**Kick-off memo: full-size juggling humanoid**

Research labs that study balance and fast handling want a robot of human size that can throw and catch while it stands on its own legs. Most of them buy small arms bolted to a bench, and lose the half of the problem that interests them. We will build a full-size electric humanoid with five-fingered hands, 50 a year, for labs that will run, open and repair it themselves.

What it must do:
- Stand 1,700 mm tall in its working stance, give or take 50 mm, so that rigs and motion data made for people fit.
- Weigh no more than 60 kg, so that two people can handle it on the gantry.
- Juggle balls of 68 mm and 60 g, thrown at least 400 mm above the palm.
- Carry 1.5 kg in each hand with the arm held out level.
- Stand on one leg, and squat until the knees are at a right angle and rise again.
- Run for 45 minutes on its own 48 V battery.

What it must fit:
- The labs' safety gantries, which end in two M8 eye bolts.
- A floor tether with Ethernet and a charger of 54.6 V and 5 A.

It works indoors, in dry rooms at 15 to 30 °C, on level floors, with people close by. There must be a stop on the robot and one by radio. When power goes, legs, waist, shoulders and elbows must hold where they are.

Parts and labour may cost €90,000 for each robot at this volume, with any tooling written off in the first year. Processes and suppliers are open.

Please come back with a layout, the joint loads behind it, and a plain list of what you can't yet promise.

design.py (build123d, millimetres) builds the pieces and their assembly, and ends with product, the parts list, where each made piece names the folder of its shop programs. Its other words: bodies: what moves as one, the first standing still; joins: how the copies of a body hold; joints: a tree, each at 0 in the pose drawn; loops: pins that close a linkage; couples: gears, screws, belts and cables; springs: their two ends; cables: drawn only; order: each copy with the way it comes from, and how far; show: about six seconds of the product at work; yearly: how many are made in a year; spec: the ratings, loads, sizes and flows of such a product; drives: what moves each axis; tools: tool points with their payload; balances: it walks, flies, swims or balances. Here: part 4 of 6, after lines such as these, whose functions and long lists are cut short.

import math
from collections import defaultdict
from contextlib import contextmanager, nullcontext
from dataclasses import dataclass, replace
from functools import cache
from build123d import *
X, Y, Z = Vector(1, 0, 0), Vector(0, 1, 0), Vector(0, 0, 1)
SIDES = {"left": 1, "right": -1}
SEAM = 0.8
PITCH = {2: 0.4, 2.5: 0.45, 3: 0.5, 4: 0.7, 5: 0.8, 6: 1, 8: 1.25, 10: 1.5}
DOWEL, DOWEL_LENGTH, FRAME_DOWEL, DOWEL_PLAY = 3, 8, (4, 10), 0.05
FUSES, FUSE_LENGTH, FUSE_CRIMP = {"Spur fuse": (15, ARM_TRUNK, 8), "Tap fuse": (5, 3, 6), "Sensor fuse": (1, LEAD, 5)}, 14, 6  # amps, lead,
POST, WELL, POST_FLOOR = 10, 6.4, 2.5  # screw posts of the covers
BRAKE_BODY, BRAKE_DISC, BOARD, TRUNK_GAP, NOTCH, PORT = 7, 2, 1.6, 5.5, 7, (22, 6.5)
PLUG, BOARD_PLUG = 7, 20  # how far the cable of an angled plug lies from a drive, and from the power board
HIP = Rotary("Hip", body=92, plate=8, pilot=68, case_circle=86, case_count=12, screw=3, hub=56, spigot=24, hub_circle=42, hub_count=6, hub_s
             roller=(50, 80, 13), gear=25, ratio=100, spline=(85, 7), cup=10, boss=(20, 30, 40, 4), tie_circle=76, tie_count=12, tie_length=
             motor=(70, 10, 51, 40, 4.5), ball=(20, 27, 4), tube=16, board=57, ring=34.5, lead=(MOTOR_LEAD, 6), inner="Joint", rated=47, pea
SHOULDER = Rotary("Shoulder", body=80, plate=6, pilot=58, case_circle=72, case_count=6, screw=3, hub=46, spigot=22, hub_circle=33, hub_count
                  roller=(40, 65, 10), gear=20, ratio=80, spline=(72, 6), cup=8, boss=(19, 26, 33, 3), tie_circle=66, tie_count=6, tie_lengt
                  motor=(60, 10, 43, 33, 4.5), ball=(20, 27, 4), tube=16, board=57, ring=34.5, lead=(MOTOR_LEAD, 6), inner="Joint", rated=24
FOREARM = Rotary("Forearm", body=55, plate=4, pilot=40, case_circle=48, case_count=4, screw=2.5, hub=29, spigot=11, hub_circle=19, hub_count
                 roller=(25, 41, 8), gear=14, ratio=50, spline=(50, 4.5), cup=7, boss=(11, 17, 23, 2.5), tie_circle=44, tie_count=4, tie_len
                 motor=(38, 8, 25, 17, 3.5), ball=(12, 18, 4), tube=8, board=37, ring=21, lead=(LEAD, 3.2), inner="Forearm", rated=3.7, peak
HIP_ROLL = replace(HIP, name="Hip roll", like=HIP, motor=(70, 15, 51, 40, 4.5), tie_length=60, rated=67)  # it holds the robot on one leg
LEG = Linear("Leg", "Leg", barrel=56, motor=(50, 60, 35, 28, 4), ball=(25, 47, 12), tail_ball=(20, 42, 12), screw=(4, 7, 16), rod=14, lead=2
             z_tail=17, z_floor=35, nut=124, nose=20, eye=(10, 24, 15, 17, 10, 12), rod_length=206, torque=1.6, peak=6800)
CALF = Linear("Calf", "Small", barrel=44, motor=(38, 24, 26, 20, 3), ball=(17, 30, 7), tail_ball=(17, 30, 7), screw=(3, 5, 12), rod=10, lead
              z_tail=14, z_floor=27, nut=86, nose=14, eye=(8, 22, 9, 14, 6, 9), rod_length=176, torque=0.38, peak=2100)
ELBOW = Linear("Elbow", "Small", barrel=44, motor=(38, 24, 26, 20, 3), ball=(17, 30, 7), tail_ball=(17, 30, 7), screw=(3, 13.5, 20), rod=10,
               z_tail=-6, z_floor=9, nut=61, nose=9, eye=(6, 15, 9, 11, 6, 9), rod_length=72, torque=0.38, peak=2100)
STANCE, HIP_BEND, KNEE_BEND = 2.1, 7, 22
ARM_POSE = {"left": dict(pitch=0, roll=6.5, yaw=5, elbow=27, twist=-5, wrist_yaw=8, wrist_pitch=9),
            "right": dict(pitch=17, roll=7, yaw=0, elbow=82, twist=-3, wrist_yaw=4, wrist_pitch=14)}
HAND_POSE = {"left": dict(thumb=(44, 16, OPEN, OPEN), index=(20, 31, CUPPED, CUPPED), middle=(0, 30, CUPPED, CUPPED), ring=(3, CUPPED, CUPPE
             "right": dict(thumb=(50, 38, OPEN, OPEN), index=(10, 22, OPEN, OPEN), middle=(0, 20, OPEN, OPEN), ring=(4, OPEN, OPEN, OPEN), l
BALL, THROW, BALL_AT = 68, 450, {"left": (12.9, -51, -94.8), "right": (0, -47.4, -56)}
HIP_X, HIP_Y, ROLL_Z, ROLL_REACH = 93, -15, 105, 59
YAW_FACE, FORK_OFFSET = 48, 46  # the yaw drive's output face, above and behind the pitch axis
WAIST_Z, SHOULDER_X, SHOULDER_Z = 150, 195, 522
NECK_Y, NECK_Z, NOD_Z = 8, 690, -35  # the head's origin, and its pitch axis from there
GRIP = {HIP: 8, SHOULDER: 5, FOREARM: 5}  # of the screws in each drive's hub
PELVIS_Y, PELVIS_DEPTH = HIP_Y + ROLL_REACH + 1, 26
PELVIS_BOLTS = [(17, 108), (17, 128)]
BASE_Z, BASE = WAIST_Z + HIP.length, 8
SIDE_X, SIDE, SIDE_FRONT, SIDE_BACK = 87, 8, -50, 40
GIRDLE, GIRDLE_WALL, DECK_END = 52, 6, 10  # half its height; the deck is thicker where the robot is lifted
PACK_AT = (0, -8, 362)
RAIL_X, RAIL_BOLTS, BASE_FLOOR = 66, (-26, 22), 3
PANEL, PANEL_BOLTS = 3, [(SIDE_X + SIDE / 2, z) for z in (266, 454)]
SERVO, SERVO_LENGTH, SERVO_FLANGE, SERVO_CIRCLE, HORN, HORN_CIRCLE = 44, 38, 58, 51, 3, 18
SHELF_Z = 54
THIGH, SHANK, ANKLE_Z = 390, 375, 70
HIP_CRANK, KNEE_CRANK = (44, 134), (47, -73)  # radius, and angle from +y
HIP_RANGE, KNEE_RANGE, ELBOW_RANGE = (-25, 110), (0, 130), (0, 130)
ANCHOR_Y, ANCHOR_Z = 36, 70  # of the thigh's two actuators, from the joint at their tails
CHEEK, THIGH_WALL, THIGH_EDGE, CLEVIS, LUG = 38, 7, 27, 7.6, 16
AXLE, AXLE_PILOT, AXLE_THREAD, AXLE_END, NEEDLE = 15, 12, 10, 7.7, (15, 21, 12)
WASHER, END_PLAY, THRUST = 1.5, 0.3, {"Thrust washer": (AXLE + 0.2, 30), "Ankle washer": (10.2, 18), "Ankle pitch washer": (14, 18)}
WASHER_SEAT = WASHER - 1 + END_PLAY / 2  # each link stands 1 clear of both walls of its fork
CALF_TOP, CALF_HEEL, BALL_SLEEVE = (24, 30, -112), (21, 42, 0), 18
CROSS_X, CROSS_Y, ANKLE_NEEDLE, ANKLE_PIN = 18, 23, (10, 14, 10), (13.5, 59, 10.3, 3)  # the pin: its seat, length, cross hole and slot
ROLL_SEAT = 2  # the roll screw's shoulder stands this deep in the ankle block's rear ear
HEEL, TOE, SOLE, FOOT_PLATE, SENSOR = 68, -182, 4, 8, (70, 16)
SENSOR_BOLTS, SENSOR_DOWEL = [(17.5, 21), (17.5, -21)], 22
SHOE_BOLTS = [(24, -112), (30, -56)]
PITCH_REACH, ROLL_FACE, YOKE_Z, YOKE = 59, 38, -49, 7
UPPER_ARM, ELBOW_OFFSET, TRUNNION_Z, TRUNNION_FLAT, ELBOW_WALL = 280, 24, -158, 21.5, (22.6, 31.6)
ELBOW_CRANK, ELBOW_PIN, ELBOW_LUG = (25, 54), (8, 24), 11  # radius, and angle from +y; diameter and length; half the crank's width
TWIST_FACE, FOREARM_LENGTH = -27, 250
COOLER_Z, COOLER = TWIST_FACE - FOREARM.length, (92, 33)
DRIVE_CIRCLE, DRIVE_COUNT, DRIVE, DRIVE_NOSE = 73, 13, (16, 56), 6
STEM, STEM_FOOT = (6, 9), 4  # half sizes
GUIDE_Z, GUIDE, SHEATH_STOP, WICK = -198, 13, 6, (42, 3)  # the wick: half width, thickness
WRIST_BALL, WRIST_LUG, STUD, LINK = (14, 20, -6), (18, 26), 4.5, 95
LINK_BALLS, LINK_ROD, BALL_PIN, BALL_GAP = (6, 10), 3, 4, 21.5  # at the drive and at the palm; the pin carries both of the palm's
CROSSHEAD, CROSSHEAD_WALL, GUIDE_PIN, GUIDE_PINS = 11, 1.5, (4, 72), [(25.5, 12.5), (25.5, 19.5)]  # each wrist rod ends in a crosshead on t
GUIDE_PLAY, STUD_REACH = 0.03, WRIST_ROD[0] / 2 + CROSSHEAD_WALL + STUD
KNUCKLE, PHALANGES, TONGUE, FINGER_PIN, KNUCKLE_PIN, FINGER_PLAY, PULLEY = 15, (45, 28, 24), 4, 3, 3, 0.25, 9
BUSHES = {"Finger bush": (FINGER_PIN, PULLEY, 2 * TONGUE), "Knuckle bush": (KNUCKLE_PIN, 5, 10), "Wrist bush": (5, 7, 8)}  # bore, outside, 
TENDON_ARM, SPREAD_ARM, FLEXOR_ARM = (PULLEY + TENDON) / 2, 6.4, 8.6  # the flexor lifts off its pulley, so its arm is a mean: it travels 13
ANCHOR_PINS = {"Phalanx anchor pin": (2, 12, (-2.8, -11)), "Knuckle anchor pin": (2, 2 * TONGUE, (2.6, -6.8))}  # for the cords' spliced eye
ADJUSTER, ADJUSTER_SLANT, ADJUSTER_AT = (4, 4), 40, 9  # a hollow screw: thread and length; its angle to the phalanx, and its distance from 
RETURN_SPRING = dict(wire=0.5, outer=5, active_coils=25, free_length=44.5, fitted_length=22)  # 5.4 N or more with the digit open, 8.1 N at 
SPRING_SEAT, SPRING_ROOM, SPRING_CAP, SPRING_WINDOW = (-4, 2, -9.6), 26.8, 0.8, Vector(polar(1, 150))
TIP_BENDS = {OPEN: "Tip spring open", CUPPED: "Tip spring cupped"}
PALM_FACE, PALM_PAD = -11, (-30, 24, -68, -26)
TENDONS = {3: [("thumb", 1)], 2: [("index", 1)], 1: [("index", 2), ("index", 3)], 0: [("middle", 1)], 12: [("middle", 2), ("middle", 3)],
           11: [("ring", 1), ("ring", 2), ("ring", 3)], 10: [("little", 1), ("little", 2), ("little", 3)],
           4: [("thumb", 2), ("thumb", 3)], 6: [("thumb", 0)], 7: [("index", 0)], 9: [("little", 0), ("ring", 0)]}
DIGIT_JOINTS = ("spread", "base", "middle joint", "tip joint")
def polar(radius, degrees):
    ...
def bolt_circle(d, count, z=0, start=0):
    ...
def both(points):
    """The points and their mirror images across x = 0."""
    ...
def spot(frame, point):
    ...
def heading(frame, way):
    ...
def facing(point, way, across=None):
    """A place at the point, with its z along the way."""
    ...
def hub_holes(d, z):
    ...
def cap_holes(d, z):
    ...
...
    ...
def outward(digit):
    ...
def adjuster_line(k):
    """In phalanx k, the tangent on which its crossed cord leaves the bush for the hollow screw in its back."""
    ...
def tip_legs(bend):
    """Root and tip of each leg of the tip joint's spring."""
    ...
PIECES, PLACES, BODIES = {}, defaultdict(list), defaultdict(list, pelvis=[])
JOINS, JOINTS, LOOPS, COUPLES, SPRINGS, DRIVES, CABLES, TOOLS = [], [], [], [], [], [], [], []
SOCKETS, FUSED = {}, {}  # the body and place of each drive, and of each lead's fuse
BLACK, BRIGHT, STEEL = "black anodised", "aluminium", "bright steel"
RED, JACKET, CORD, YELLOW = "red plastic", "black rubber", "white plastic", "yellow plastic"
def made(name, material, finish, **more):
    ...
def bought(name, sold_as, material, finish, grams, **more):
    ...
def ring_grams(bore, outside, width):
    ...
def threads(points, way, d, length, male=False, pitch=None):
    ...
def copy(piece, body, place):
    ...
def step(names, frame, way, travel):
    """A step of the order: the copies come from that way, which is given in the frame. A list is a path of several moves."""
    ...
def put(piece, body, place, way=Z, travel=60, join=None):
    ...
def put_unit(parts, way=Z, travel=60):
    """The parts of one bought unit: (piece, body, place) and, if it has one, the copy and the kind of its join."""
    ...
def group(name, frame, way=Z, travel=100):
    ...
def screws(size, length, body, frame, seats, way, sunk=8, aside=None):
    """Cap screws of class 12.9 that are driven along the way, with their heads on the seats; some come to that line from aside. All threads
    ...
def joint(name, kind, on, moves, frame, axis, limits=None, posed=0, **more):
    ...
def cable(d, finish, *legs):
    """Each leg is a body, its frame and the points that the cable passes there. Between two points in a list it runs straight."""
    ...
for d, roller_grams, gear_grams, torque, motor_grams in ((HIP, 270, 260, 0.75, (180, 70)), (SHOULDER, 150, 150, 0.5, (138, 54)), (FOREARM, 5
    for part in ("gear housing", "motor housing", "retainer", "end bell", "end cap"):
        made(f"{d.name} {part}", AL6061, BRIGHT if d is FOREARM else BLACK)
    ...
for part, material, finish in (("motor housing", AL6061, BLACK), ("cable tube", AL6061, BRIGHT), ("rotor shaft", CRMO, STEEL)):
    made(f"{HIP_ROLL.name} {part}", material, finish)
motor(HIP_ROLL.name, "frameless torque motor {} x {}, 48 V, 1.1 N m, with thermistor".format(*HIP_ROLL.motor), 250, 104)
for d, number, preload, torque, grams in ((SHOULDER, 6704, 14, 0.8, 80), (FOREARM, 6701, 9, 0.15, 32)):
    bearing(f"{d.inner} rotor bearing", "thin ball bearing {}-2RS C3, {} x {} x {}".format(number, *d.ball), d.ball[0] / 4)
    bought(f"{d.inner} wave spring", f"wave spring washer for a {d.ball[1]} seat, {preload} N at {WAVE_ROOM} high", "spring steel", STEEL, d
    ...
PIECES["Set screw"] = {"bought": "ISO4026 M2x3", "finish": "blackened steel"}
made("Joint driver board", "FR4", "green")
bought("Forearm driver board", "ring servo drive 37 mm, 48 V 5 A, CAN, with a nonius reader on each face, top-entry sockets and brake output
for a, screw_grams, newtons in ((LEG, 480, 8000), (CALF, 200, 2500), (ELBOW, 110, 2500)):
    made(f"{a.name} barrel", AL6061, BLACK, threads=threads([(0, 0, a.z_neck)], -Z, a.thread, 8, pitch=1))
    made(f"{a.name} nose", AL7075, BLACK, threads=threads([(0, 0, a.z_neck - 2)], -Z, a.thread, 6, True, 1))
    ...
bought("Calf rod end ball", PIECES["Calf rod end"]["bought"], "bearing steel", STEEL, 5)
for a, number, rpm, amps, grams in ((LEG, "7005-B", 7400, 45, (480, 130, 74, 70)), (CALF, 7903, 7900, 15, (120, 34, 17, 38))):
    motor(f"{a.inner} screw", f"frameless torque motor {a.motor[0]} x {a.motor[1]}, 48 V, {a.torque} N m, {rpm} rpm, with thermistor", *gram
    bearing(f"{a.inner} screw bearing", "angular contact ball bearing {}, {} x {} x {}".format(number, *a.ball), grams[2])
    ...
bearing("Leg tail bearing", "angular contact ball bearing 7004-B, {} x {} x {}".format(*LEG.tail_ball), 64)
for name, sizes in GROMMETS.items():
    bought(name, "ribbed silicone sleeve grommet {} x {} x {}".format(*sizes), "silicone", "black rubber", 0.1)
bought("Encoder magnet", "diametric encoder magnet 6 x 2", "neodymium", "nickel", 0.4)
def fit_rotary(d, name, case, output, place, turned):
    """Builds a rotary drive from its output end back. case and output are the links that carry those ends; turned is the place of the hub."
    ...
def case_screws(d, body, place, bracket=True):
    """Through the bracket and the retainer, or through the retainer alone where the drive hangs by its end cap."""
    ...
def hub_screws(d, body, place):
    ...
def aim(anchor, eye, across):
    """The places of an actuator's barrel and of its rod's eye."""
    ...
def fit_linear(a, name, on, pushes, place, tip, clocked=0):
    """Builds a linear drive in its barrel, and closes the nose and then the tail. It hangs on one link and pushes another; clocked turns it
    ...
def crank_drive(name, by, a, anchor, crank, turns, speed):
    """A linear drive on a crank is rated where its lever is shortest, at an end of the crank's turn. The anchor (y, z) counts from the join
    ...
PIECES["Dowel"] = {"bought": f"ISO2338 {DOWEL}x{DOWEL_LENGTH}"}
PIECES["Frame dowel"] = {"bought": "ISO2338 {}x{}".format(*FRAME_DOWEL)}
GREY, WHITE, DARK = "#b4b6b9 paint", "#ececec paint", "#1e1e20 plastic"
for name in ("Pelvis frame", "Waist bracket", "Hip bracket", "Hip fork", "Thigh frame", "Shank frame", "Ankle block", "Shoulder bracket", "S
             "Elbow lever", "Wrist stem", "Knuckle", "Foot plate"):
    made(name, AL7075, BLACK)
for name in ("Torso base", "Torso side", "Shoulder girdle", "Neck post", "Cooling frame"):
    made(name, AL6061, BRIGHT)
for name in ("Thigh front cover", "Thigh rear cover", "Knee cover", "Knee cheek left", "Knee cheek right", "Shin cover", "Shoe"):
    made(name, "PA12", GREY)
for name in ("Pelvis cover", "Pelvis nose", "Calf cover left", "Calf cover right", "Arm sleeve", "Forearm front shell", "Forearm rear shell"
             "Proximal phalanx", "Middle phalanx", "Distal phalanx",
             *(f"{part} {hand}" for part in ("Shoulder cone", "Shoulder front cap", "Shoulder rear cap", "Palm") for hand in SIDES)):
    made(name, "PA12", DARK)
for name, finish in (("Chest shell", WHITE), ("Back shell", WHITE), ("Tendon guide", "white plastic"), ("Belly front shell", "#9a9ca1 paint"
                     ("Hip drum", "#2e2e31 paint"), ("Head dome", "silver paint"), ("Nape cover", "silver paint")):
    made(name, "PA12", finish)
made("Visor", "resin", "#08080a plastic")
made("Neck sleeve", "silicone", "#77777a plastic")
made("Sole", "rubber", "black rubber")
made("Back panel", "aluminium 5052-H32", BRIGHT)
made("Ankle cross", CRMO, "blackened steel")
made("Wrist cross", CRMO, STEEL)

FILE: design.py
made("Leg axle", "case-hardening steel 16MnCr5", STEEL, threads=threads([(0, 0, -0.5 - THIGH_X)], -Z, AXLE_THREAD, AXLE_END - 0.5, True, 1))
made("Ankle pin", "case-hardening steel 16MnCr5", STEEL)
made("Power board", "FR4", "green")
made("Hand board", "FR4", "green")
LOCK_NUTS = {"Axle nut": (AXLE_THREAD, 16, 5), "Clevis nut": (8, 13, 5), "Calf nut": (6, 10, 5), "Elbow crank nut": (5, 8, 4)}  # thread, across flats, height
for name, (thread, across, height) in LOCK_NUTS.items():
    pitch = 1 if name == "Axle nut" else PITCH[thread]
    bought(name, f"all-metal self-locking nut M{thread} x {pitch}, low", "steel", "zinc steel", ring_grams(thread, across, height), threads=threads([(0, 0, 0)], Z, thread, height, pitch=pitch))
PIECES["Tapping screw"] = {"bought": "TAPPING 2.9x9.5", "finish": "blackened steel"}
HAND_PINS = {"Finger pin": (FINGER_PIN, 14, 2.8), "Knuckle pin": (KNUCKLE_PIN, 20, 4.8), "Ball pin": (BALL_PIN, 2 * WRIST_LUG[1], 5)}  # diameter, length, that of the thread
for name, (d, length, reach) in HAND_PINS.items():
    bought(name, f"slotted headless screw with shank, hardened, M{d} x {length}", "steel", STEEL, d * d * length / 160, threads=threads([(0, 0, reach)], -Z, d, reach, True, -PITCH[d]))
# shoulder screws: shoulder, its length, thread, its length
PIVOTS = {"Clevis screw": (10, 2 * LUG, 8, 7), "Ankle roll screw": (10, 58 + ROLL_SEAT, 8, 11),
          "Calf screw": (CALF.eye[0], 2 * CALF_TOP[0] + BALL_SLEEVE, 6, 5.5), "Heel screw": (CALF.eye[0], 2 * CALF_HEEL[0] + BALL_SLEEVE, 6, 5.5),
          "Elbow crank screw": (6, 2 * ELBOW_LUG, 5, 5.5), "Wrist yaw screw": (5, 13.6, 4, 4.4), "Wrist pitch screw": (5, 8.5, 4, 6)}
for name, (d, length, thread, reach) in PIVOTS.items():
    bought(name, f"low-head shoulder screw {d} x {length:g}, M{thread}, hardened and ground", "alloy steel", STEEL, round(d * d * (length + reach + d) / 170, 1),
           threads=threads([(0, 0, -length)], -Z, thread, reach, True))
bought("Leg needle bearing", "drawn cup needle roller bush 15 x 21 x 12", "bearing steel", STEEL, 11)
bought("Ankle needle bearing", "drawn cup needle roller bush 10 x 14 x 10", "bearing steel", STEEL, 4)
for name, (bore, outside) in THRUST.items():
    bought(name, f"composite thrust washer {bore:.0f} x {outside} x {WASHER}", "phosphor bronze", "bronze", ring_grams(bore, outside, WASHER))
bought("Elbow pin", "dowel pin with pulling thread ISO 8735 {} h6 x {}, hardened and ground".format(*ELBOW_PIN), "bearing steel", STEEL, 8.1)
bought("Flanged bush", "PTFE-lined steel collar bush, bore 8, seat 10", "steel", STEEL, 3)
bought("Foot sensor", "six-axis force sensor {} x {}, 5 kN and 200 N m, with dowels, 48 V, CAN with 120 ohm terminator".format(*SENSOR), "stainless steel", STEEL, 290,
       threads=threads(both([(x, y, 0) for x, y in SENSOR_BOLTS]), Z, 5, SENSOR[1]))
bought("Inertial unit", "inertial measurement unit, 48 V 1 W, CAN with 120 ohm terminator", "aluminium", "orange paint", 20)
bought("Battery", "lithium-ion pack 13S5P, 48 V 22 Ah, 100 A, with management board, fuse, thermistors and four steel ears", "ABS", "#2b4a7a plastic", 5600)
bought("Lifting socket", f"hexagon standoff M8 x {LIFTING_SOCKET}, male and female, class 8.8", "steel", "blackened steel", 47, threads=threads([(0, 0, 0)], -Z, 8, DECK_END, True))
bought("Computer", "vision computer module 12 V 40 W, with heat sink, fan and radio", "aluminium", BLACK, 320)
bought("Controller", "real-time motion controller 12 V 6 W, six CAN FD buses with 120 ohm terminators, enable and watchdog outputs", "aluminium", BRIGHT, 90)
bought("Contactor", "DC contactor 48 V 100 A, coil 48 V 2 W, with mirror contact", "PBT-GF30", "black plastic", 130)
bought("Safety relay", "two-channel safety relay 48 V 2 W with radio stop pendant, monitored reset, watchdog and contactor feedback inputs", "PC", YELLOW, 70)
bought("Dump resistor", "aluminium-housed braking resistor 3.3 ohm, for pulses of 1 kJ, with thermal cut-out", "aluminium", BRIGHT, 70)
for name, (amps, _, outside) in FUSES.items():
    bought(name, f"in-line fuse {amps} A 65 V, overmoulded", "PVC", YELLOW, outside / 5)
bought("Spacer", f"nylon spacer 3.2 x 6 x {STANDOFF}", "PA6", "white plastic", 0.2)
bought("Short spacer", "nylon spacer 3.2 x 6 x 2", "PA6", "white plastic", 0.1)
PANEL_PARTS = {"Stop button": ("low one-piece emergency stop switch M16, two NC contacts", "red plastic", STOP_AT, Y, (16, 30, 20, 30)),
               "Tether socket": ("circular panel socket M16, 48 V 15 A and Ethernet", "nickel", TETHER_AT, Y, (16, 20, 4, 14)),
               "Power button": ("latching push button 12 mm, 60 V 3 A", "black plastic", BUTTON_AT, X, (12, 16, 8, 16))}
for name, (sold_as, finish, _, _, sizes) in PANEL_PARTS.items():
    bought(name, sold_as, "PA6", finish, 20, threads=threads([(0, 0, 0)], -Z, sizes[0], 10, True, 1))
    bought(f"Panel nut M{sizes[0]}", f"panel nut M{sizes[0]} x 1", "brass", "nickel", sizes[0] / 6, threads=threads([(0, 0, 0)], Z, sizes[0], 3, pitch=1))
NECK_SERVO = "geared servo actuator 44 mm, 48 V, 3 N m, CAN with switched terminator, with encoder and driver"
bought("Neck servo", NECK_SERVO, "aluminium", BLACK, 160)
bought("Neck servo horn", NECK_SERVO, "steel", STEEL, 25, threads=threads(bolt_circle(HORN_CIRCLE, 4, SERVO_LENGTH + HORN, 45), -Z, 3, 7))
for name, sold_as, grams in (("Finger drive", "micro linear servo actuator 16 mm, ball screw, 12 V 7 W, 120 N, 240 N peak, 90 mm/s, stroke 24, with driver", 38),
                             ("Wrist drive", "micro linear servo actuator 16 mm, ball screw, 48 V 32 W, 150 N, 240 N peak, stroke 52, with driver", 53)):
    bought(name, sold_as, "steel", "grey steel", grams, threads=threads([(0, 0, 0)], -Z, 10, DRIVE_NOSE, True, 1))
bought("Finger drive rod", PIECES["Finger drive"]["bought"], "steel", STEEL, 3)
bought("Wrist drive rod", PIECES["Wrist drive"]["bought"], "steel", STEEL, 10, threads=threads([(-2.5, 0, 0)], X, 3, 5))
made("Crosshead", "phosphor bronze", "bronze")
bought("Guide pin", "linear shaft {} h6 x {}, hardened and ground".format(*GUIDE_PIN), "bearing steel", STEEL, 7)
bought("Wrist link", f"wide-angle ball link {LINK} mm, with an M3 stud and a bored ball", "steel", STEEL, 3)
bought("Ball stud", PIECES["Wrist link"]["bought"], "steel", STEEL, 1, threads=threads([(0, 0, STUD)], Z, 3, 6, True))
bought("Palm ball", PIECES["Wrist link"]["bought"], "steel", STEEL, 1.7)
bought("Sweat unit", "14 mL tank with PTFE vent membrane, level switch and micropump 12 V 0.5 W", "PP", "white plastic", 32)
bought("Evaporator", f"polyester wicking felt {WICK[1]} mm on self-adhesive aluminium foil, strip {COOLER[1]} wide", "felt", DARK, 5)
bought("Fill valve", "self-sealing push-in fill valve 6 x 8, with hose barb", "silicone", "black rubber", 0.4)
for name, (bore, outside, length) in BUSHES.items():
    bought(name, f"sintered bronze bush {bore} x {outside} x {length}", "phosphor bronze", "bronze", (outside ** 2 - bore ** 2) * length / 190)
for name, (d, length, _) in ANCHOR_PINS.items():
    bought(name, f"hardened dowel pin ISO 8734 {d} x {length}", "bearing steel", STEEL, length / 40)
bought("Cord adjuster", "hollow slotted set screw M{} x {}, brass, with a rounded bore".format(*ADJUSTER), "brass", "black paint", 0.3, threads=threads([(0, 0, 0)], Z, *ADJUSTER, True, -PITCH[ADJUSTER[0]]))
bought("Spring cap", "flanged brass cord eyelet 3.5 x 3, flange 5", "brass", "brass", 0.2)
for name in ("Return spring", *TIP_BENDS.values()):
    made(name, "spring steel", "blackened steel", flexible=True)
bought("Camera", "stereo depth camera with microphones, 5 V 2 W, USB 3", "aluminium", BLACK, 65, threads=threads([(*p, SHELF_Z) for p in CAMERA_BOLTS], -Z, 3, 7))
PHALANX_NAMES = ("Proximal", "Middle", "Distal")
for name in (*PHALANX_NAMES, "Palm"):
    bought(f"{name} pad", f"tactile sensor pad in elastomer, self-adhesive, {name.lower()}", "rubber", "black rubber", 7 if name == "Palm" else 0.5)
bought("Ball", f"juggling ball {BALL} mm", "rubber", "#dcdcdc plastic", 60, prop=True)


def tapping_screws(body, frame, seats, way):
    step([copy("Tapping screw", body, frame * facing(p, -way)) for p in seats], frame, -way, 20)


def cover_screws(body, frame, fixings, sunk):
    for out in dict.fromkeys(tuple(out) for _, out in fixings):
        screws(3, 8, body, frame, [Vector(seat) + w * POST_FLOOR for seat, w in fixings if tuple(w) == out], -Vector(out), sunk)


def cover(piece, body, frame, way, fixings, travel=120, sunk=42):
    put(piece, body, frame, way, travel)
    cover_screws(body, frame, fixings, sunk)


def pivot(piece, body, frame, seat, out):
    return put(piece, body, frame * facing(seat, out), Z, sum(PIVOTS[piece][1::2]) + (25 if piece == "Clevis screw" else 5))


def through_pivot(piece, nut, body, frame, middle, out):
    """A shoulder screw through both cheeks, whose nut seats at the shoulder's end."""
    half = out * PIVOTS[piece][1] / 2
    pivot(piece, body, frame, Vector(middle) + half, out)
    put(nut, body, frame * facing(Vector(middle) - half, -out), Z, 10)


def leg_frames(trunk, side):
    """Hip roll link, fork, thigh, shank, ankle cross and foot."""
    hip = trunk * Pos(side * HIP_X, HIP_Y, ROLL_Z) * Rot(0, -side * STANCE, 0)
    fork = hip * Pos(0, -FORK_OFFSET, -ROLL_Z)
    thigh = fork * Rot(-HIP_BEND, 0, 0)
    shank = thigh * Pos(0, 0, -THIGH) * Rot(KNEE_BEND, 0, 0)
    cross = shank * Pos(0, 0, -SHANK) * Rot(HIP_BEND - KNEE_BEND, 0, 0)
    return hip, fork, thigh, shank, cross, cross * Rot(0, side * STANCE, 0)


TRUNK = Pos(0, 0, ANKLE_Z - leg_frames(Pos(0, 0, 0), 1)[-1].position.Z)
NECK = TRUNK * Pos(0, NECK_Y, NECK_Z)


def arm_frames(hand):
    """Shoulder, upper arm, elbow frame, elbow lever, forearm, wrist cross and palm."""
    side, pose = SIDES[hand], ARM_POSE[hand]
    shoulder = TRUNK * Pos(side * SHOULDER_X, 0, SHOULDER_Z) * Rot(-pose["pitch"], 0, 0)
    arm = shoulder * Rot(0, -side * pose["roll"], 0)
    frame = arm * Rot(0, 0, side * pose["yaw"])
    lever = frame * Pos(0, -ELBOW_OFFSET, -UPPER_ARM) * Rot(-pose["elbow"], 0, 0)
    forearm = lever * Pos(0, ELBOW_OFFSET, 0) * Rot(0, 0, side * pose["twist"])
    cross = forearm * Pos(0, 0, -FOREARM_LENGTH) * Rot(0, -side * pose["wrist_yaw"], 0)
    return shoulder, arm, frame, lever, forearm, cross, cross * Rot(-pose["wrist_pitch"], 0, 0)


def fit_washers(washer, link, body, frame, way, half):
    for side in (1, -1):
        put(washer, body, frame * facing(way * side * (half - WASHER_SEAT), way * side), join=(link, "glue"))


def fit_needles(link, body, frame):
    for side in (1, -1):
        put("Leg needle bearing", body, frame * facing((side * (CHEEK - WASHER_SEAT - NEEDLE[2]), 0, 0), X * side), join=(link, "press"))
    fit_washers("Thrust washer", link, body, frame, X, CHEEK)


def fit_dowels(link, body, points, out):
    for point in points:
        put("Frame dowel", body, TRUNK * facing(Vector(point) - out * FRAME_DOWEL[1] / 2, out), Z, 15, (link, "press"))


def fit_axle(body, frame):
    put("Leg axle", body, frame * facing((0, 0, 0), X), Z, 105)
    put("Axle nut", body, frame * facing((-THIGH_X, 0, 0), -X), Z, 12)


def fit_fuse(lead, piece, body, frame, start, way, out):
    FUSED[lead] = body, frame * facing(start, way)
    step([copy(piece, *FUSED[lead])], frame, out, 10)


def fit_leg(hand):
    side = SIDES[hand]
    hip, fork, thigh, shank, cross, foot = leg_frames(TRUNK, side)
    b_hip, b_fork, b_thigh, b_shank, b_cross, b_foot = (f"{hand} {link}" for link in ("hip", "hip fork", "thigh", "shank", "ankle cross", "foot"))
    roll, yaw = TRUNK * ROLL_SEATS[side], hip * Pos(0, 0, YAW_FACE - ROLL_Z)
    joint(f"{hand} hip roll", "hinge", "pelvis", b_hip, roll, Z * -side, (-20, 40), STANCE)
    joint(f"{hand} hip yaw", "hinge", b_hip, b_fork, yaw, Z * side, (-45, 45))
    joint(f"{hand} hip pitch", "hinge", b_fork, b_thigh, fork, -X, HIP_RANGE, HIP_BEND)
    joint(f"{hand} knee", "hinge", b_thigh, b_shank, shank, X, KNEE_RANGE, KNEE_BEND)
    joint(f"{hand} ankle pitch", "hinge", b_shank, b_cross, cross, -X, (-40, 40), KNEE_BEND - HIP_BEND)
    joint(f"{hand} ankle roll", "hinge", b_cross, b_foot, cross, Y * side, (-20, 20), STANCE)

    roll_hub = hip * facing((0, ROLL_REACH, 0), Y, X)
    with group(f"{hand} hip roll drive", roll):
        fit_rotary(HIP_ROLL, f"{hand} hip roll", "pelvis", b_hip, roll, roll_hub)
    case_screws(HIP, "pelvis", roll)
    put("Hip bracket", b_hip, hip, -Y)
    hub_screws(HIP, b_hip, roll_hub)
    with group(f"{hand} hip yaw drive", yaw):
        fit_rotary(HIP, f"{hand} hip yaw", b_hip, b_fork, yaw, yaw)
    case_screws(HIP, b_hip, yaw)
    fit_fuse(f"{hand} hip roll", "Spur fuse", "pelvis", TRUNK, (side * 25, 116, 108), (side * 7, 11, -3), Y)
    fit_fuse(f"{hand} hip yaw", "Spur fuse", b_hip, yaw, (7, 16, HIP.length + 8), (7, -8, 0), Z)
    cover("Hip drum", b_hip, hip, Z, [(p, Z) for p in cap_holes(HIP, YAW_FACE - ROLL_Z + HIP.length)[2:4]])
    fit_needles(put("Hip fork", b_fork, fork, -Z), b_fork, fork)
    hub_screws(HIP, b_fork, yaw)
    put("Thigh frame", b_thigh, thigh, -Z)
    fit_axle(b_thigh, thigh)
    with group(f"{hand} shank", shank, -Z):
        ears = put("Shank frame", b_shank, shank)
        fit_needles(ears, b_shank, shank)
    fit_axle(b_thigh, thigh * Pos(0, 0, -THIGH))

    # At its rated 3.4 kN the knee gives 56 N m straight, 102 in the stance, 156 at mid stroke and 81 in a full squat; the hip 57 at both ends and 148 between
    for name, anchor, link, frame, crank, turns, drop, out in ((f"{hand} hip pitch", (-ANCHOR_Y, ANCHOR_Z - THIGH), b_fork, fork, HIP_CRANK, HIP_RANGE, 0, -Y),
                                                               (f"{hand} knee", (ANCHOR_Y, -ANCHOR_Z), b_shank, shank, KNEE_CRANK, KNEE_RANGE, THIGH, Y)):
        pin = polar(*crank)
        with group(f"{name} actuator", thigh, out):
            by = fit_linear(LEG, name, (b_thigh, thigh), (link, frame), *aim(spot(thigh, (0, *anchor)), spot(frame, (0, *pin)), heading(thigh, X)), -90 * side)
        through_pivot("Clevis screw", "Clevis nut", b_thigh, thigh, (0, *anchor), X)
        through_pivot("Clevis screw", "Clevis nut", link, frame, (0, *pin), X)
        crank_drive(name, by, LEG, (anchor[0], anchor[1] + drop), crank, turns, 380)

    with group(f"{hand} ankle cross", cross, -Z):
        spider = put("Ankle cross", b_cross, cross)
        for way in (1, -1):
            put("Ankle needle bearing", b_cross, cross * facing((0, way * (CROSS_Y - WASHER_SEAT - ANKLE_NEEDLE[2]), 0), Y * way), join=(spider, "press"))
        for washer, way, half in (("Ankle pitch washer", X, CROSS_X), ("Ankle washer", Y, CROSS_Y)):
            fit_washers(washer, spider, b_cross, cross, way, half)
    put("Ankle pin", b_cross, cross * facing((0, 0, 0), X * side, Z), Z, 70, (spider, "press"))
    for way in (1, -1):
        put("Ankle needle bearing", b_shank, cross * facing((way * (CROSS_X + 1), 0, 0), X * way), Z, 20, (ears, "press"))
    with group(f"{hand} foot", cross, -Z):
        plate = put("Foot plate", b_foot, foot)
        put("Foot sensor", b_foot, foot * Pos(0, 0, FOOT_TOP))
        screws(5, 10, b_foot, foot, both([(x, y, FOOT_TOP - 3) for x, y in SENSOR_BOLTS]), Z)
        put("Shoe", b_foot, foot)
        tapping_screws(b_foot, foot, both([(x, y, FOOT_TOP - 3) for x, y in SHOE_BOLTS]), Z)
        put("Sole", b_foot, foot * Pos(0, 0, -ANKLE_Z), -Z, join=(plate, "glue"))
        put("Ankle block", b_foot, foot)
        screws(5, 16, b_foot, foot, both([(x, y, FOOT_TOP + SENSOR[1] + 8) for x, y in SENSOR_BOLTS]), -Z)
    pivot("Ankle roll screw", b_foot, foot, (0, -34, 0), -Y)
    for way, edge, name, other, rated, peak in ((side, "outer", "pitch", "roll", 50, 150), (-side, "inner", "roll", "pitch", 26, 84)):
        top, heel = (Vector(way * p[0], *p[1:]) for p in (CALF_TOP, CALF_HEEL))
        with group(f"{hand} {edge} calf actuator", shank, Y + X * way * 0.1):
            by = fit_linear(CALF, f"{hand} {edge} calf", (b_shank, shank), (b_foot, foot), *aim(spot(shank, top), spot(foot, heel), heading(shank, X)))
        DRIVES.append({"joint": f"{hand} ankle {name}", "with": f"{hand} ankle {other}", "by": by, "rated": rated, "peak": peak, "speed": 400, "brake": True})
    for piece, body, frame, (_, y, z) in (("Calf screw", b_shank, shank, CALF_TOP), ("Heel screw", b_foot, foot, CALF_HEEL)):  # one pin through both eyes
        through_pivot(piece, "Calf nut", body, frame, (0, y, z), X * side)

    fit_fuse(f"{hand} foot", "Sensor fuse", b_shank, shank, (-28, -4, -151), (3, -4, -13), -Y)
    cover("Shin cover", b_shank, shank, -Y, SHIN_FIXINGS)
    cover("Thigh rear cover", b_thigh, thigh, Y, THIGH_FIXINGS["rear"])
    for name, way in SIDES.items():
        cover(f"Knee cheek {name}", b_thigh, thigh, X * way, [(seat, out) for seat, out in THIGH_FIXINGS["cheeks"] if out.X == way], 40)
    cover("Knee cover", b_thigh, thigh, [Y * -24 + Z * 34, Y * -60], THIGH_FIXINGS["knee"])
    cover("Thigh front cover", b_thigh, thigh, -Y, THIGH_FIXINGS["front"])
    for name, way in SIDES.items():
        cover(f"Calf cover {name}", b_shank, shank, X * way, [f for f in CALF_FIXINGS if f[0][0] * way > 0], 60)


def fit_torso():
    waist = TRUNK * Pos(0, 0, WAIST_Z)
    joint("waist yaw", "hinge", "pelvis", "torso", waist, Z, (-90, 90))
    with group("waist drive", waist):
        fit_rotary(HIP, "waist yaw", "torso", "pelvis", waist, waist)
        case_screws(HIP, "torso", waist, bracket=False)
        put("Torso base", "torso", TRUNK)
        screws(3, 12, "torso", TRUNK, cap_holes(HIP, BASE_Z + 4), -Z)
        for hand, side in SIDES.items():
            x = side * (SIDE_X + SIDE / 2)
            with group(f"{hand} torso side", TRUNK):
                plate = put("Torso side", "torso", TRUNK * Pos(x, 0, 0))
                fit_dowels(plate, "torso", [(x, 0, BASE_Z + BASE)], -Z)
                fit_dowels(plate, "torso", [(x, 0, SHOULDER_Z - GIRDLE)], Z)
            put("Battery rail", "torso", TRUNK * Pos(side * RAIL_X, 0, 0))
            tapping_screws("torso", TRUNK, [(side * RAIL_X, y, BASE_Z) for y in RAIL_BOLTS], Z)
        screws(4, 16, "torso", TRUNK, [(*p, BASE_Z) for p in SIDE_FEET], Z)
    hub_screws(HIP, "pelvis", waist)
    girdle = put("Shoulder girdle", "torso", TRUNK)
    put("Frame grommet", "torso", TRUNK * facing(NECK_WAY, -Z), -Z, 10, (girdle, "press"))
    screws(4, 16, "torso", TRUNK, [(*p, SHOULDER_Z - GIRDLE + GIRDLE_WALL) for p in SIDE_FEET], -Z)
    for point in LIFTING_POINTS:
        put("Lifting socket", "torso", TRUNK * Pos(*point), Z, 20)
    for name, unit in DECK_UNITS.items():  # the girdle is the resistor's heat sink
        put(name, "torso", TRUNK * on_deck(unit))
        screws(3, 8, "torso", TRUNK * on_deck(unit, 3), panel_bolts(unit), -Z)
    fit_fuse("inertial unit", "Sensor fuse", "torso", TRUNK, (-21, -11, 250), -Y, Z)
    put("Battery", "torso", TRUNK * Pos(*PACK_AT), -Y, 110)
    screws(4, 12, "torso", TRUNK, [Vector(p) - Y * PACK_EAR for p in PACK_BOLTS], Y)
    put("Back panel", "torso", TRUNK * facing((0, SIDE_BACK, 0), Y, -X))
    screws(3, 8, "torso", TRUNK, both([(x, PANEL_Y, z) for x, z in PANEL_BOLTS]), -Y)
    for name, unit in (("Computer", COMPUTER), ("Controller", CONTROLLER), *(("Contactor", unit) for unit in CONTACTORS)):
        put(name, "torso", TRUNK * on_panel(unit))
        screws(3, 6, "torso", TRUNK * on_panel(unit, 3), panel_bolts(unit), -Z)
    step([copy("Spacer", "torso", TRUNK * on_panel(POWER_BOARD) * Pos(*p)) for p in panel_bolts(POWER_BOARD)], TRUNK, Y, 20)
    put("Power board", "torso", TRUNK * on_panel(POWER_BOARD, STANDOFF))
    screws(3, 10, "torso", TRUNK * on_panel(POWER_BOARD, STANDOFF + BOARD), panel_bolts(POWER_BOARD), -Z)
    fit_fuse("precharge", "Tap fuse", "torso", TRUNK, (57, 81, 291), -X, Y)


def fit_neck():
    joint("neck yaw", "hinge", "torso", "neck", NECK, Z, (-70, 70))
    joint("neck pitch", "hinge", "neck", "head", NECK * Pos(0, 0, NOD_Z), X, (-25, 45))
    for name, on, moves, place, link in (("neck yaw", "torso", "neck", TRUNK * Pos(0, NECK_Y, DECK_Z), "Neck post"),
                                         ("neck pitch", "neck", "head", NECK * facing((-SERVO / 2, 0, NOD_Z), X, Y), None)):
        by = put_unit([("Neck servo", on, place), ("Neck servo horn", moves, place)])
        screws(3, 8, on, place, bolt_circle(SERVO_CIRCLE, 4, 3, 45), -Z)
        DRIVES.append({"joint": name, "by": by, "rated": 3, "peak": 5, "speed": 180})
        if not link:
            cover("Neck sleeve", "torso", TRUNK, Z, SLEEVE_LUGS, 220)
        put(link or "Head carrier", moves, NECK)
        screws(3, 10, moves, place, bolt_circle(HORN_CIRCLE, 4, SERVO_LENGTH + HORN + 5, 45), -Z)


def fit_shells():
    cover("Belly front shell", "torso", TRUNK, -Y, [f for f in TORSO_FIXINGS["belly"] if f[0][1] < 0])
    cover("Belly rear shell", "torso", TRUNK, Y + Z * 0.3, [f for f in TORSO_FIXINGS["belly"] if f[0][1] > 0])
    cover("Chest shell", "torso", TRUNK, -Y, TORSO_FIXINGS["chest"])
    with group("back", TRUNK, Y, 120):
        put("Back shell", "torso", TRUNK)
        for name, (_, _, at, way, sizes) in PANEL_PARTS.items():
            put(name, "torso", TRUNK * facing(at, way))
            put(f"Panel nut M{sizes[0]}", "torso", TRUNK * facing(Vector(at) - way * 3, -way), Z, 32)
    cover_screws("torso", TRUNK, TORSO_FIXINGS["back"], 46)


def fit_head():
    put("Camera", "head", NECK, -Y)
    screws(3, 8, "head", NECK, [(*p, SHELF_Z + 3) for p in CAMERA_BOLTS], -Z)
    for piece, part, way in (("Visor", "visor", -Y), ("Nape cover", "nape", Y)):
        put(piece, "head", NECK, way, 110)
        tapping_screws("head", NECK, [(*p, SHELF_Z + 3) for p in SHELF_BOLTS[part]], -Z)
    put("Head dome", "head", NECK, Z, 80)
    tapping_screws("head", NECK, [Vector(seat) + way * POST_FLOOR for seat, way in DOME_FIXINGS], -Y)


def cradle_place(hand):
    return arm_frames(hand)[0] * facing((0, 0, 0), -Y, Z * SIDES[hand])


def fit_shoulder(hand):
    pitch = TRUNK * PITCH_SEATS[SIDES[hand]]
    joint(f"{hand} shoulder pitch", "hinge", "torso", f"{hand} shoulder", pitch, Z * SIDES[hand], (-60, 170), ARM_POSE[hand]["pitch"])
    with group(f"{hand} shoulder pitch drive", TRUNK, [X * -14 * SIDES[hand], Y * -100]):
        fit_rotary(SHOULDER, f"{hand} shoulder pitch", "torso", f"{hand} shoulder", pitch, cradle_place(hand) * facing((0, PITCH_REACH, 0), Y, X))
    case_screws(SHOULDER, "torso", pitch)


def fit_arm(hand):
    side, pose, cradle = SIDES[hand], ARM_POSE[hand], cradle_place(hand)
    _, arm, frame, lever, forearm, _, _ = arm_frames(hand)
    b_shoulder, b_arm, b_frame, b_lever = (f"{hand} {link}" for link in ("shoulder", "upper arm", "elbow frame", "elbow lever"))
    roll, roll_hub, yaw, yaw_hub = cradle * Pos(0, 0, -ROLL_FACE), arm * facing((0, ROLL_FACE, 0), -Y, X), arm * Pos(0, 0, ARM_FACE), frame * Pos(0, 0, ARM_FACE) * Rot(0, 0, 30)
    joint(f"{hand} shoulder roll", "hinge", b_shoulder, b_arm, roll, Z * side, (-10, 130), pose["roll"])
    joint(f"{hand} arm yaw", "hinge", b_arm, b_frame, yaw, Z * side, (-90, 90), pose["yaw"])
    joint(f"{hand} elbow", "hinge", b_frame, b_lever, lever, -X, ELBOW_RANGE, pose["elbow"])

    with group(f"{hand} shoulder bracket", cradle, -Y):
        put("Shoulder bracket", b_shoulder, cradle)
        cover(f"Shoulder cone {hand}", b_shoulder, cradle, Y, [((side * seat[0], *seat[1:]), X * side) for seat, _ in CONE_FIXINGS])
    hub_screws(SHOULDER, b_shoulder, cradle * facing((0, PITCH_REACH, 0), Y, X))
    with group(f"{hand} shoulder roll drive", cradle, [Z * 11.5, Y * -100]):
        fit_rotary(SHOULDER, f"{hand} shoulder roll", b_shoulder, b_arm, roll, roll_hub)
    case_screws(SHOULDER, b_shoulder, roll)
    with group(f"{hand} arm yaw drive", arm, [Y * 6, Z * -100]):
        fit_rotary(SHOULDER, f"{hand} arm yaw", b_arm, b_frame, yaw, yaw_hub)
        case_screws(SHOULDER, b_arm, yaw, bracket=False)
        put("Shoulder yoke", b_arm, arm)
        screws(3, 12, b_arm, arm, cap_holes(SHOULDER, YOKE_Z + 3.5), -Z)
    hub_screws(SHOULDER, b_arm, roll_hub)
    fork = put("Elbow frame", b_frame, frame, -Z)
    screws(4, 16, b_frame, yaw_hub, hub_holes(SHOULDER, -9), Z)
    pivots = [(0, TRUNNION_Z), (-ELBOW_OFFSET, -UPPER_ARM)]
    for way in (1, -1):
        for p in pivots:
            put("Flanged bush", b_frame, frame * facing((way * ELBOW_WALL[0], *p), X * way), -Z, 12, (fork, "press"))
    pin = polar(*ELBOW_CRANK)
    with group(f"{hand} forearm", frame, -Z, 170):
        fit_forearm(hand)
        with group(f"{hand} elbow actuator", frame):
            by = fit_linear(ELBOW, f"{hand} elbow", (b_frame, frame), (b_lever, lever), *aim(spot(frame, (0, *pivots[0])), spot(lever, (0, *pin)), heading(frame, X)))
        through_pivot("Elbow crank screw", "Elbow crank nut", b_lever, lever, (0, *pin), -X)
    crank_drive(f"{hand} elbow", by, ELBOW, (ELBOW_OFFSET, UPPER_ARM + TRUNNION_Z), ELBOW_CRANK, [-angle for angle in ELBOW_RANGE], 600)  # 9 N m folded, 25 at mid stroke
    for way in (1, -1):
        for body, piece, p in zip((f"{hand} elbow barrel", b_lever), ("Elbow tail cap", "Elbow lever"), pivots):
            put("Elbow pin", body, frame * facing((way * (ELBOW_WALL[1] + 1 - ELBOW_PIN[1]), *p), X * way), Z, 30, (f"{piece}-{len(PLACES[piece])}", "press"))
    for way, part in ((-1, "front"), (1, "rear")):
        cover(f"Shoulder {part} cap {hand}", b_arm, arm, Y * way, CAP_FIXINGS[way], 70)
        cover("Arm sleeve", b_frame, frame * Rot(0, 0, 90 + 90 * way), -Y, SLEEVE_FIXINGS, 50, 14)

def fit_forearm(hand):
    side, pose = SIDES[hand], ARM_POSE[hand]
    _, _, _, lever, forearm, cross, palm = arm_frames(hand)
    b_lever, b_forearm, b_cross, b_palm = (f"{hand} {link}" for link in ("elbow lever", "forearm", "wrist cross", "palm"))
    twist, twist_hub = forearm * facing((0, 0, TWIST_FACE), -Z, X), lever * facing((0, ELBOW_OFFSET, TWIST_FACE), -Z, X)
    joint(f"{hand} forearm roll", "hinge", b_lever, b_forearm, twist, Z * -side, (-170, 10), pose["twist"])
    joint(f"{hand} wrist yaw", "hinge", b_forearm, b_cross, cross, Y * -side, (-45, 17), pose["wrist_yaw"])
    joint(f"{hand} wrist pitch", "hinge", b_cross, b_palm, cross, -X, (-70, 70), pose["wrist_pitch"])

    fit_rotary(FOREARM, f"{hand} forearm roll", b_forearm, b_lever, twist, twist_hub)
    case_screws(FOREARM, b_forearm, twist, bracket=False)
    cooler = put("Cooling frame", b_forearm, forearm, -Z)
    screws(2.5, 12, b_forearm, forearm, cap_holes(FOREARM, COOLER_Z - 4), Z)
    pullers, links, balls = {}, [], []
    for k, at in enumerate(DRIVE_PLACES):
        place = forearm * Pos(*at)
        if GUIDE_EYES[k]:
            name = f"{hand} tendon {k * side % DRIVE_COUNT}"
            pullers[k * side % DRIVE_COUNT] = put_unit([("Finger drive", b_forearm, place), ("Finger drive rod", name, place)], Z, 55)
        else:
            way = 1 if at[0] > 0 else -1
            name, low = f"{hand} wrist {'thumb' if way == side else 'heel'} rod", spot(palm, (way * WRIST_BALL[0], *WRIST_BALL[1:]))
            seen, x = spot(forearm.inverse(), low), at[0] - way * STUD_REACH
            z = seen.Z + math.sqrt(LINK ** 2 - (x - seen.X) ** 2 - (at[1] - seen.Y) ** 2)
            end = forearm * Pos(at[0], at[1], z)
            by = put_unit([("Wrist drive", b_forearm, place), ("Wrist drive rod", name, end)], Z, 75)
            put("Crosshead", name, end * Rot(0, 90 - 90 * way, 0), Z * -way, 15)
            # Both drives, where they are weakest; the straight wrist gives 5.2 and 3.6 N m. The controller cuts the corners off the field of pitch and yaw,
            # since the hand meets the forearm there: 70 degrees of pitch go with 17 of yaw, and 45 of yaw with 15 of pitch
            (axis, rated, peak), (other, *_) = (("pitch", 1.3, 2.1), ("yaw", 2, 3.2))[::way]
            DRIVES.append({"joint": f"{hand} wrist {axis}", "with": f"{hand} wrist {other}", "by": by, "rated": rated, "peak": peak, "speed": 500})
            high = spot(forearm, (x, at[1], z))
            link = aim(high, low, heading(forearm, X))[0]
            links.append((name, link, low))
            balls += put_unit([("Ball stud", name, facing(high, heading(forearm, X * way), heading(forearm, Y))), ("Wrist link", f"{name} link", link),
                               ("Palm ball", b_palm, facing(low, heading(palm, X * way)))], [Z * -8, X * 50])[2:]
        joint(name, "slide", b_forearm, name, place, Z)
    plate = put("Elbow lever", b_lever, lever)
    put("Elbow grommet", b_lever, twist_hub * Pos(0, 0, -GRIP[FOREARM]), -Z, 5, (plate, "press"))
    hub_screws(FOREARM, b_lever, twist_hub)
    bolts = [(0, way * HAND_BOARD_PITCH / 2, 0) for way in (1, -1)]
    board, tank = (forearm * facing((way * STEM[0], 0, HAND_BOARD_Z), X * way, Y * way) for way in (1, -1))
    with group(f"{hand} wrist stem", forearm, [Z * -20, Y * -100]):
        stem = put("Wrist stem", b_forearm, forearm)
        step([copy("Short spacer", b_forearm, board * Pos(*p)) for p in bolts], board, Z, 10)
        put("Hand board", b_forearm, board * Pos(0, 0, 2))
        screws(3, 8, b_forearm, board * Pos(0, 0, 2 + BOARD), bolts, -Z)
        put("Sweat unit", b_forearm, tank)
        screws(3, 8, b_forearm, tank * Pos(0, 0, 3), bolts, -Z)
    for x, y, z in STEM_BOLTS:
        screws(3, 10, b_forearm, forearm, [(x, y, z - STEM_FOOT)], Z, 16, aside=Vector(x, y) * 1.5)
    for point in both(GUIDE_PINS):
        put("Guide pin", b_forearm, forearm * Pos(*point, GUIDE_Z), -Z, 80, (stem, "press"))
    cover("Tendon guide", b_forearm, forearm, -Z, GUIDE_FIXINGS, 80)
    put("Wrist cross", b_cross, cross, -Z)
    pivot("Wrist yaw screw", b_forearm, forearm, (0, STEM[1], -FOREARM_LENGTH), Y)
    with group(f"{hand} hand", palm, -Z):
        fit_hand(hand, pullers)
    for way in (1, -1):
        pivot("Wrist pitch screw", b_cross, cross, (way * (WRIST_LUG[1] + FINGER_PLAY), 0, 0), X * way)
    for name, place, low in links:
        joint(f"{name} link", "ball", name, f"{name} link", place, Z, (-20, 20))
        LOOPS.append({"between": [f"{name} link", b_palm], "at": list(low), "axis": list(heading(palm, X)), "type": "ball"})
    pin = put("Ball pin", b_palm, palm * facing((-side * WRIST_LUG[1], *WRIST_BALL[1:]), X * side))
    JOINS.extend([ball, pin, "glue"] for ball in balls)
    put("Evaporator", b_forearm, forearm, Y, 40, (cooler, "glue"))
    with group(f"{hand} forearm rear shell", forearm, Y, 60):
        rear = put("Forearm rear shell", b_forearm, forearm)
        put("Fill valve", b_forearm, forearm * FILL_VALVE, Z, 12, (rear, "press"))
    cover_screws(b_forearm, forearm, FOREARM_FIXINGS, 42)
    put("Forearm front shell", b_forearm, forearm, -Y)
    tapping_screws(b_forearm, forearm, [(x, POST_FLOOR - SEAM / 2, z) for x, z in SHELL_BOLTS], -Y)


def digit_frames(hand, digit):
    side, angles = SIDES[hand], HAND_POSE[hand][digit]
    frames = [arm_frames(hand)[-1] * root_place(digit, side) * Rot(0, side * outward(digit) * angles[0], 0)]
    for length, angle in zip((KNUCKLE, *PHALANGES), angles[1:]):
        frames.append(frames[-1] * Pos(0, 0, -length) * Rot(-angle, 0, 0))
    return frames


def digit_bodies(hand, digit):
    return [f"{hand} palm" if digit == "middle" else f"{hand} {digit} knuckle", *(f"{hand} {digit} {name.lower()}" for name in PHALANX_NAMES)]


def fit_anchor_pin(piece, body, frame, holder):
    _, length, at = ANCHOR_PINS[piece]
    put(piece, body, frame * facing((-length / 2, *at), X), Z, 16, (holder, "glue"))


def fit_phalanges(hand, digit, tongue):
    """The drives only pull. The return spring opens the base joint with 26 N mm or more and closes the spread with 18; the tip's spring opens the tip,
    and through the crossed cords adds its own torque at the two joints before it. The digit's weight asks 10 and 13 N mm."""
    frames, bodies, bend = digit_frames(hand, digit), digit_bodies(hand, digit), HAND_POSE[hand][digit][3]
    for k, (name, length) in enumerate(zip(PHALANX_NAMES, (KNUCKLE, *PHALANGES)), 1):
        eye = frames[k - 1] * Pos(0, 0, -length)
        if k == 3:
            coil, (near, far) = put(TIP_BENDS[bend], bodies[2], eye, -Z, 20), tip_legs(bend)
            SPRINGS.append({"copy": coil, "from": [bodies[2], list(spot(eye, near[1]))], "to": [bodies[3], list(spot(eye, far[1]))]})
        put("Finger bush", bodies[k - 1], eye * facing((-TONGUE, 0, 0), X), Z, 10, (tongue, "press"))
        tongue = put(f"{name} phalanx", bodies[k], frames[k], -Z, 20)
        put("Finger pin", bodies[k], frames[k] * facing((-7, 0, 0), X), Z, 18)
        if k == 1:
            fit_anchor_pin("Phalanx anchor pin", bodies[1], frames[1], tongue)
        else:
            put("Cord adjuster", bodies[k], frames[k] * adjuster_line(k - 1) * Pos(0, 0, ADJUSTER_AT), Z, 10)
        put(f"{name} pad", bodies[k], frames[k], -Y, 5, (tongue, "glue"))
    cap, seat = f"{hand} {digit} return", frames[1] * facing(SPRING_SEAT, -Z, X)
    end, out = seat * Pos(0, 0, RETURN_SPRING["fitted_length"]), heading(seat.inverse() * frames[1], SPRING_WINDOW)
    SPRINGS.append({"copy": put("Return spring", bodies[1], seat, out, 8), "from": [bodies[1], list(seat.position)], "to": [cap, list(end.position)]})
    put("Spring cap", cap, end, [Z * 3.5, out * 8])
    joint(cap, "slide", bodies[1], cap, end, -Z)
    COUPLES.append({"follows": cap, "drive": f"{hand} {digit} base", "ratio": round(math.radians(TENDON_ARM), 3), "cable": True})  # spreading draws it a little further


def fit_hand(hand, pullers):
    side, palm, b_palm = SIDES[hand], arm_frames(hand)[-1], f"{hand} palm"
    heel = put(f"Palm {hand}", b_palm, palm)
    for way in (1, -1):
        put("Wrist bush", b_palm, palm * facing((way * WRIST_LUG[0], 0, 0), X * way), Z, 12, (heel, "press"))
    for digit, angles in HAND_POSE[hand].items():
        frames, bodies = digit_frames(hand, digit), digit_bodies(hand, digit)
        if digit != "middle":
            joint(f"{hand} {digit} spread", "hinge", b_palm, bodies[0], frames[0], Y * side * outward(digit), (20, 100) if digit == "thumb" else (0, 20), angles[0])
        for k in (1, 2, 3):
            joint(f"{hand} {digit} {DIGIT_JOINTS[k]}", "hinge", bodies[k - 1], bodies[k], frames[k], -X, (0, 60 if (digit, k) == ("thumb", 1) else 90), angles[k])
    for digit in ("middle", "index", "ring", "little", "thumb"):
        frames, bodies = digit_frames(hand, digit), digit_bodies(hand, digit)
        with group(f"{hand} {digit}", frames[0] if digit == "thumb" else palm, -Z, 30) if digit != "middle" else nullcontext():
            tongue = heel if digit == "middle" else put("Knuckle", bodies[0], frames[0])
            if digit != "middle":
                put("Knuckle bush", bodies[0], frames[0] * facing((0, -5, 0), Y), Z, 12, (tongue, "press"))
            if digit in ("ring", "little"):
                fit_anchor_pin("Knuckle anchor pin", bodies[0], frames[0], tongue)
            fit_phalanges(hand, digit, tongue)
        if digit != "middle":
            put("Knuckle pin", b_palm, frames[0] * facing((0, -10, 0), Y), Z, 26)
    pad = put("Palm pad", b_palm, palm * Pos(side * sum(PALM_PAD[:2]) / 2, 0, 0), -Y, 8, (heel, "glue"))
    TOOLS.append({"on": pad, "at": list(spot(palm, (0, PALM_FACE, sum(PALM_PAD[2:]) / 2))), "payload_kg": 1.5})
    for k, pulled in TENDONS.items():
        first, *rest = (f"{hand} {digit} {DIGIT_JOINTS[n]}" for digit, n in pulled)
        DRIVES.append({"joint": first, "by": pullers[k], "rated": 0.5, "peak": 1, "speed": 600})
        # a middle joint's drive also pays out what its tendon winds on the base joint
        rod, travel = f"{hand} tendon {k}", round(math.radians((SPREAD_ARM, FLEXOR_ARM, TENDON_ARM)[pulled[0][1]]), 3)
        COUPLES.append({"follows": rod, "drive": first, "ratio": travel, "cable": True})
        for before, name in zip((first, *rest), rest):  # by a crossed cord on equal drums, or by a second tendon on the same rod
            COUPLES.append({"follows": name, "cable": True, **({"drive": before, "ratio": 1} if pulled[0][1] else {"drive": rod, "ratio": 1 / travel})})


wall = put("Pelvis frame", "pelvis", TRUNK)
put("Frame grommet", "pelvis", TRUNK * facing((0, PELVIS_Y + HIP.plate, PELVIS_WAY), -Y), -Z, 10, (wall, "press"))
with group("waist bracket", TRUNK, -Y, 60):
    wall = put("Waist bracket", "pelvis", TRUNK)
    put("Frame grommet", "pelvis", TRUNK * facing((0, PELVIS_Y - 12, PELVIS_WAY), Y), -Z, 10, (wall, "press"))
    fit_dowels(wall, "pelvis", PELVIS_DOWELS, Y)
screws(5, 16, "pelvis", TRUNK, both([(x, PELVIS_Y + HIP.plate, z) for x, z in PELVIS_BOLTS]), -Y)
put("Inertial unit", "pelvis", TRUNK * Pos(0, *IMU_BOLTS[0][1:]), Y)
screws(3, 8, "pelvis", TRUNK, [Vector(p) + Y * 3 for p in IMU_BOLTS], -Y)
for hand in reversed(SIDES):  # the axles go in from the left
    fit_leg(hand)
fit_torso()
fit_neck()
for hand in SIDES:
    fit_shoulder(hand)
fit_shells()
cover("Pelvis nose", "pelvis", TRUNK, -Y, NOSE_FIXINGS)
cover("Pelvis cover", "pelvis", TRUNK, Y, PELVIS_FIXINGS)
for hand in SIDES:
    fit_arm(hand)
fit_head()
for hand in SIDES:
    lying = arm_frames(hand)[-1] * Pos(*BALL_AT[hand])
    put("Ball", f"{hand} ball", lying, -Y, 80)
    joint(f"{hand} throw", "slide", f"{hand} palm", f"{hand} ball", lying, -Y, (0, THROW), loose=True)


# ---------------------------------------------------------------- cables, tendons and hoses
KNEE_LOOPS = {"left": [(34, -40, -310), (23, -36, -342), (-17, -28, -372), (-8, -30, -22)], "right": [(-35, -40, -312), (-23, -36, -337), (15, -28, -369), (-4, -32, -21)]}
ELBOW_WAVES = {"left": [(18, -28, -189), (12, -32, -220), (-13, -27, -245)], "right": [(8, -31, -191), (2, -29, -218), (-17, -25, -242)]}
FLEX_AT, FLEX_BOWS = 4, ((7.5, 6), (4, 3), (4, 3))  # a flex lead leaves its pads this far to one side; at each joint it bows to the other side, and off the digit
# two points of each sheath in the forearm, and two in the palm
SHEATH_WAYS = [[(15, -10, -241), (12, -10, -249), (1, -5, -20), (6, 3, -31)], [(13, -20, -235), (8, -16, -248), (-2, -1, -25), (22, -6, -42)],
               [(6, -21, -236), (4, -16, -248), (-3, 5, -24), (21, 4, -43)], [(0, -27, -232), (-1, -22, -243), (-10, 4, -18), (7, -5, -44)],
               [(-5, -26, -233), (-5, -20, -245), (-15, 5, -14), (1, 4, -39)], [(-11, -33, -235), (-6, -28, -249), (-5, -6, -13), (-6, 1, -29)],
               [(-13, -21, -235), (-8, -20, -249), (-10, -3, -18), (-25, -6, -37)], [(17, -5, -237), (13, -7, -246), (1, -4, -15), (8, 6, -27)],
               [(12, 23, -234), (8, 11, -254), (-14, 1, -14), (-7, 7, -34)], [(-12, 17, -233), (-10, 8, -258), (-3, 6, -29), (23, 0, -42)],
               [(-20, -18, -235), (-16, -20, -249), (-14, -3, -18), (-28, 0, -37)], [(-16, -19, -235), (-12, -19, -249), (-10, 1, -18), (-10, 1, -42)]]


def mirrored(run, side):
    return [mirrored(p, side) for p in run] if isinstance(run, list) else (side * run[0], *run[1:])


def plug(name, d, way=1):
    """The angled plug in one of the two sockets of a rotary drive."""
    return (*SOCKETS[name], (way * d.socket_at, 0, d.length + PLUG))


def hollow_shaft(name, d, way=-1):
    """From a rotary drive's second plug through its tube to the output."""
    return (*plug(name, d, way), (5 * way, 0, d.length + 3), [(0, 0, d.length - 10), (0, 0, 8)])


def tail_plug(name, a, way):
    """The angled plug in one of the two sockets of a linear drive."""
    return (*SOCKETS[name], (way * TRUNK_GAP, a.barrel / 2 + PLUG, a.z_floor + PORT[1] / 2))


def on_power_board(u, v, *then):
    """From a plug on the power board, measured from its middle."""
    (x, z), y = POWER_BOARD[0], PANEL_Y + STANDOFF + BOARD
    return "torso", TRUNK, (x + u, y + BOARD_PLUG, z + v), *then


def fused_cable(lead, d, finish, source, *legs):
    """From the source into one end of the lead's fuse, and on from the other."""
    cable(d, finish, source, (*FUSED[lead], [Z * 0, Z * FUSE_CRIMP]))
    cable(d, finish, (*FUSED[lead], [Z * (FUSE_LENGTH - FUSE_CRIMP), Z * FUSE_LENGTH]), *legs)
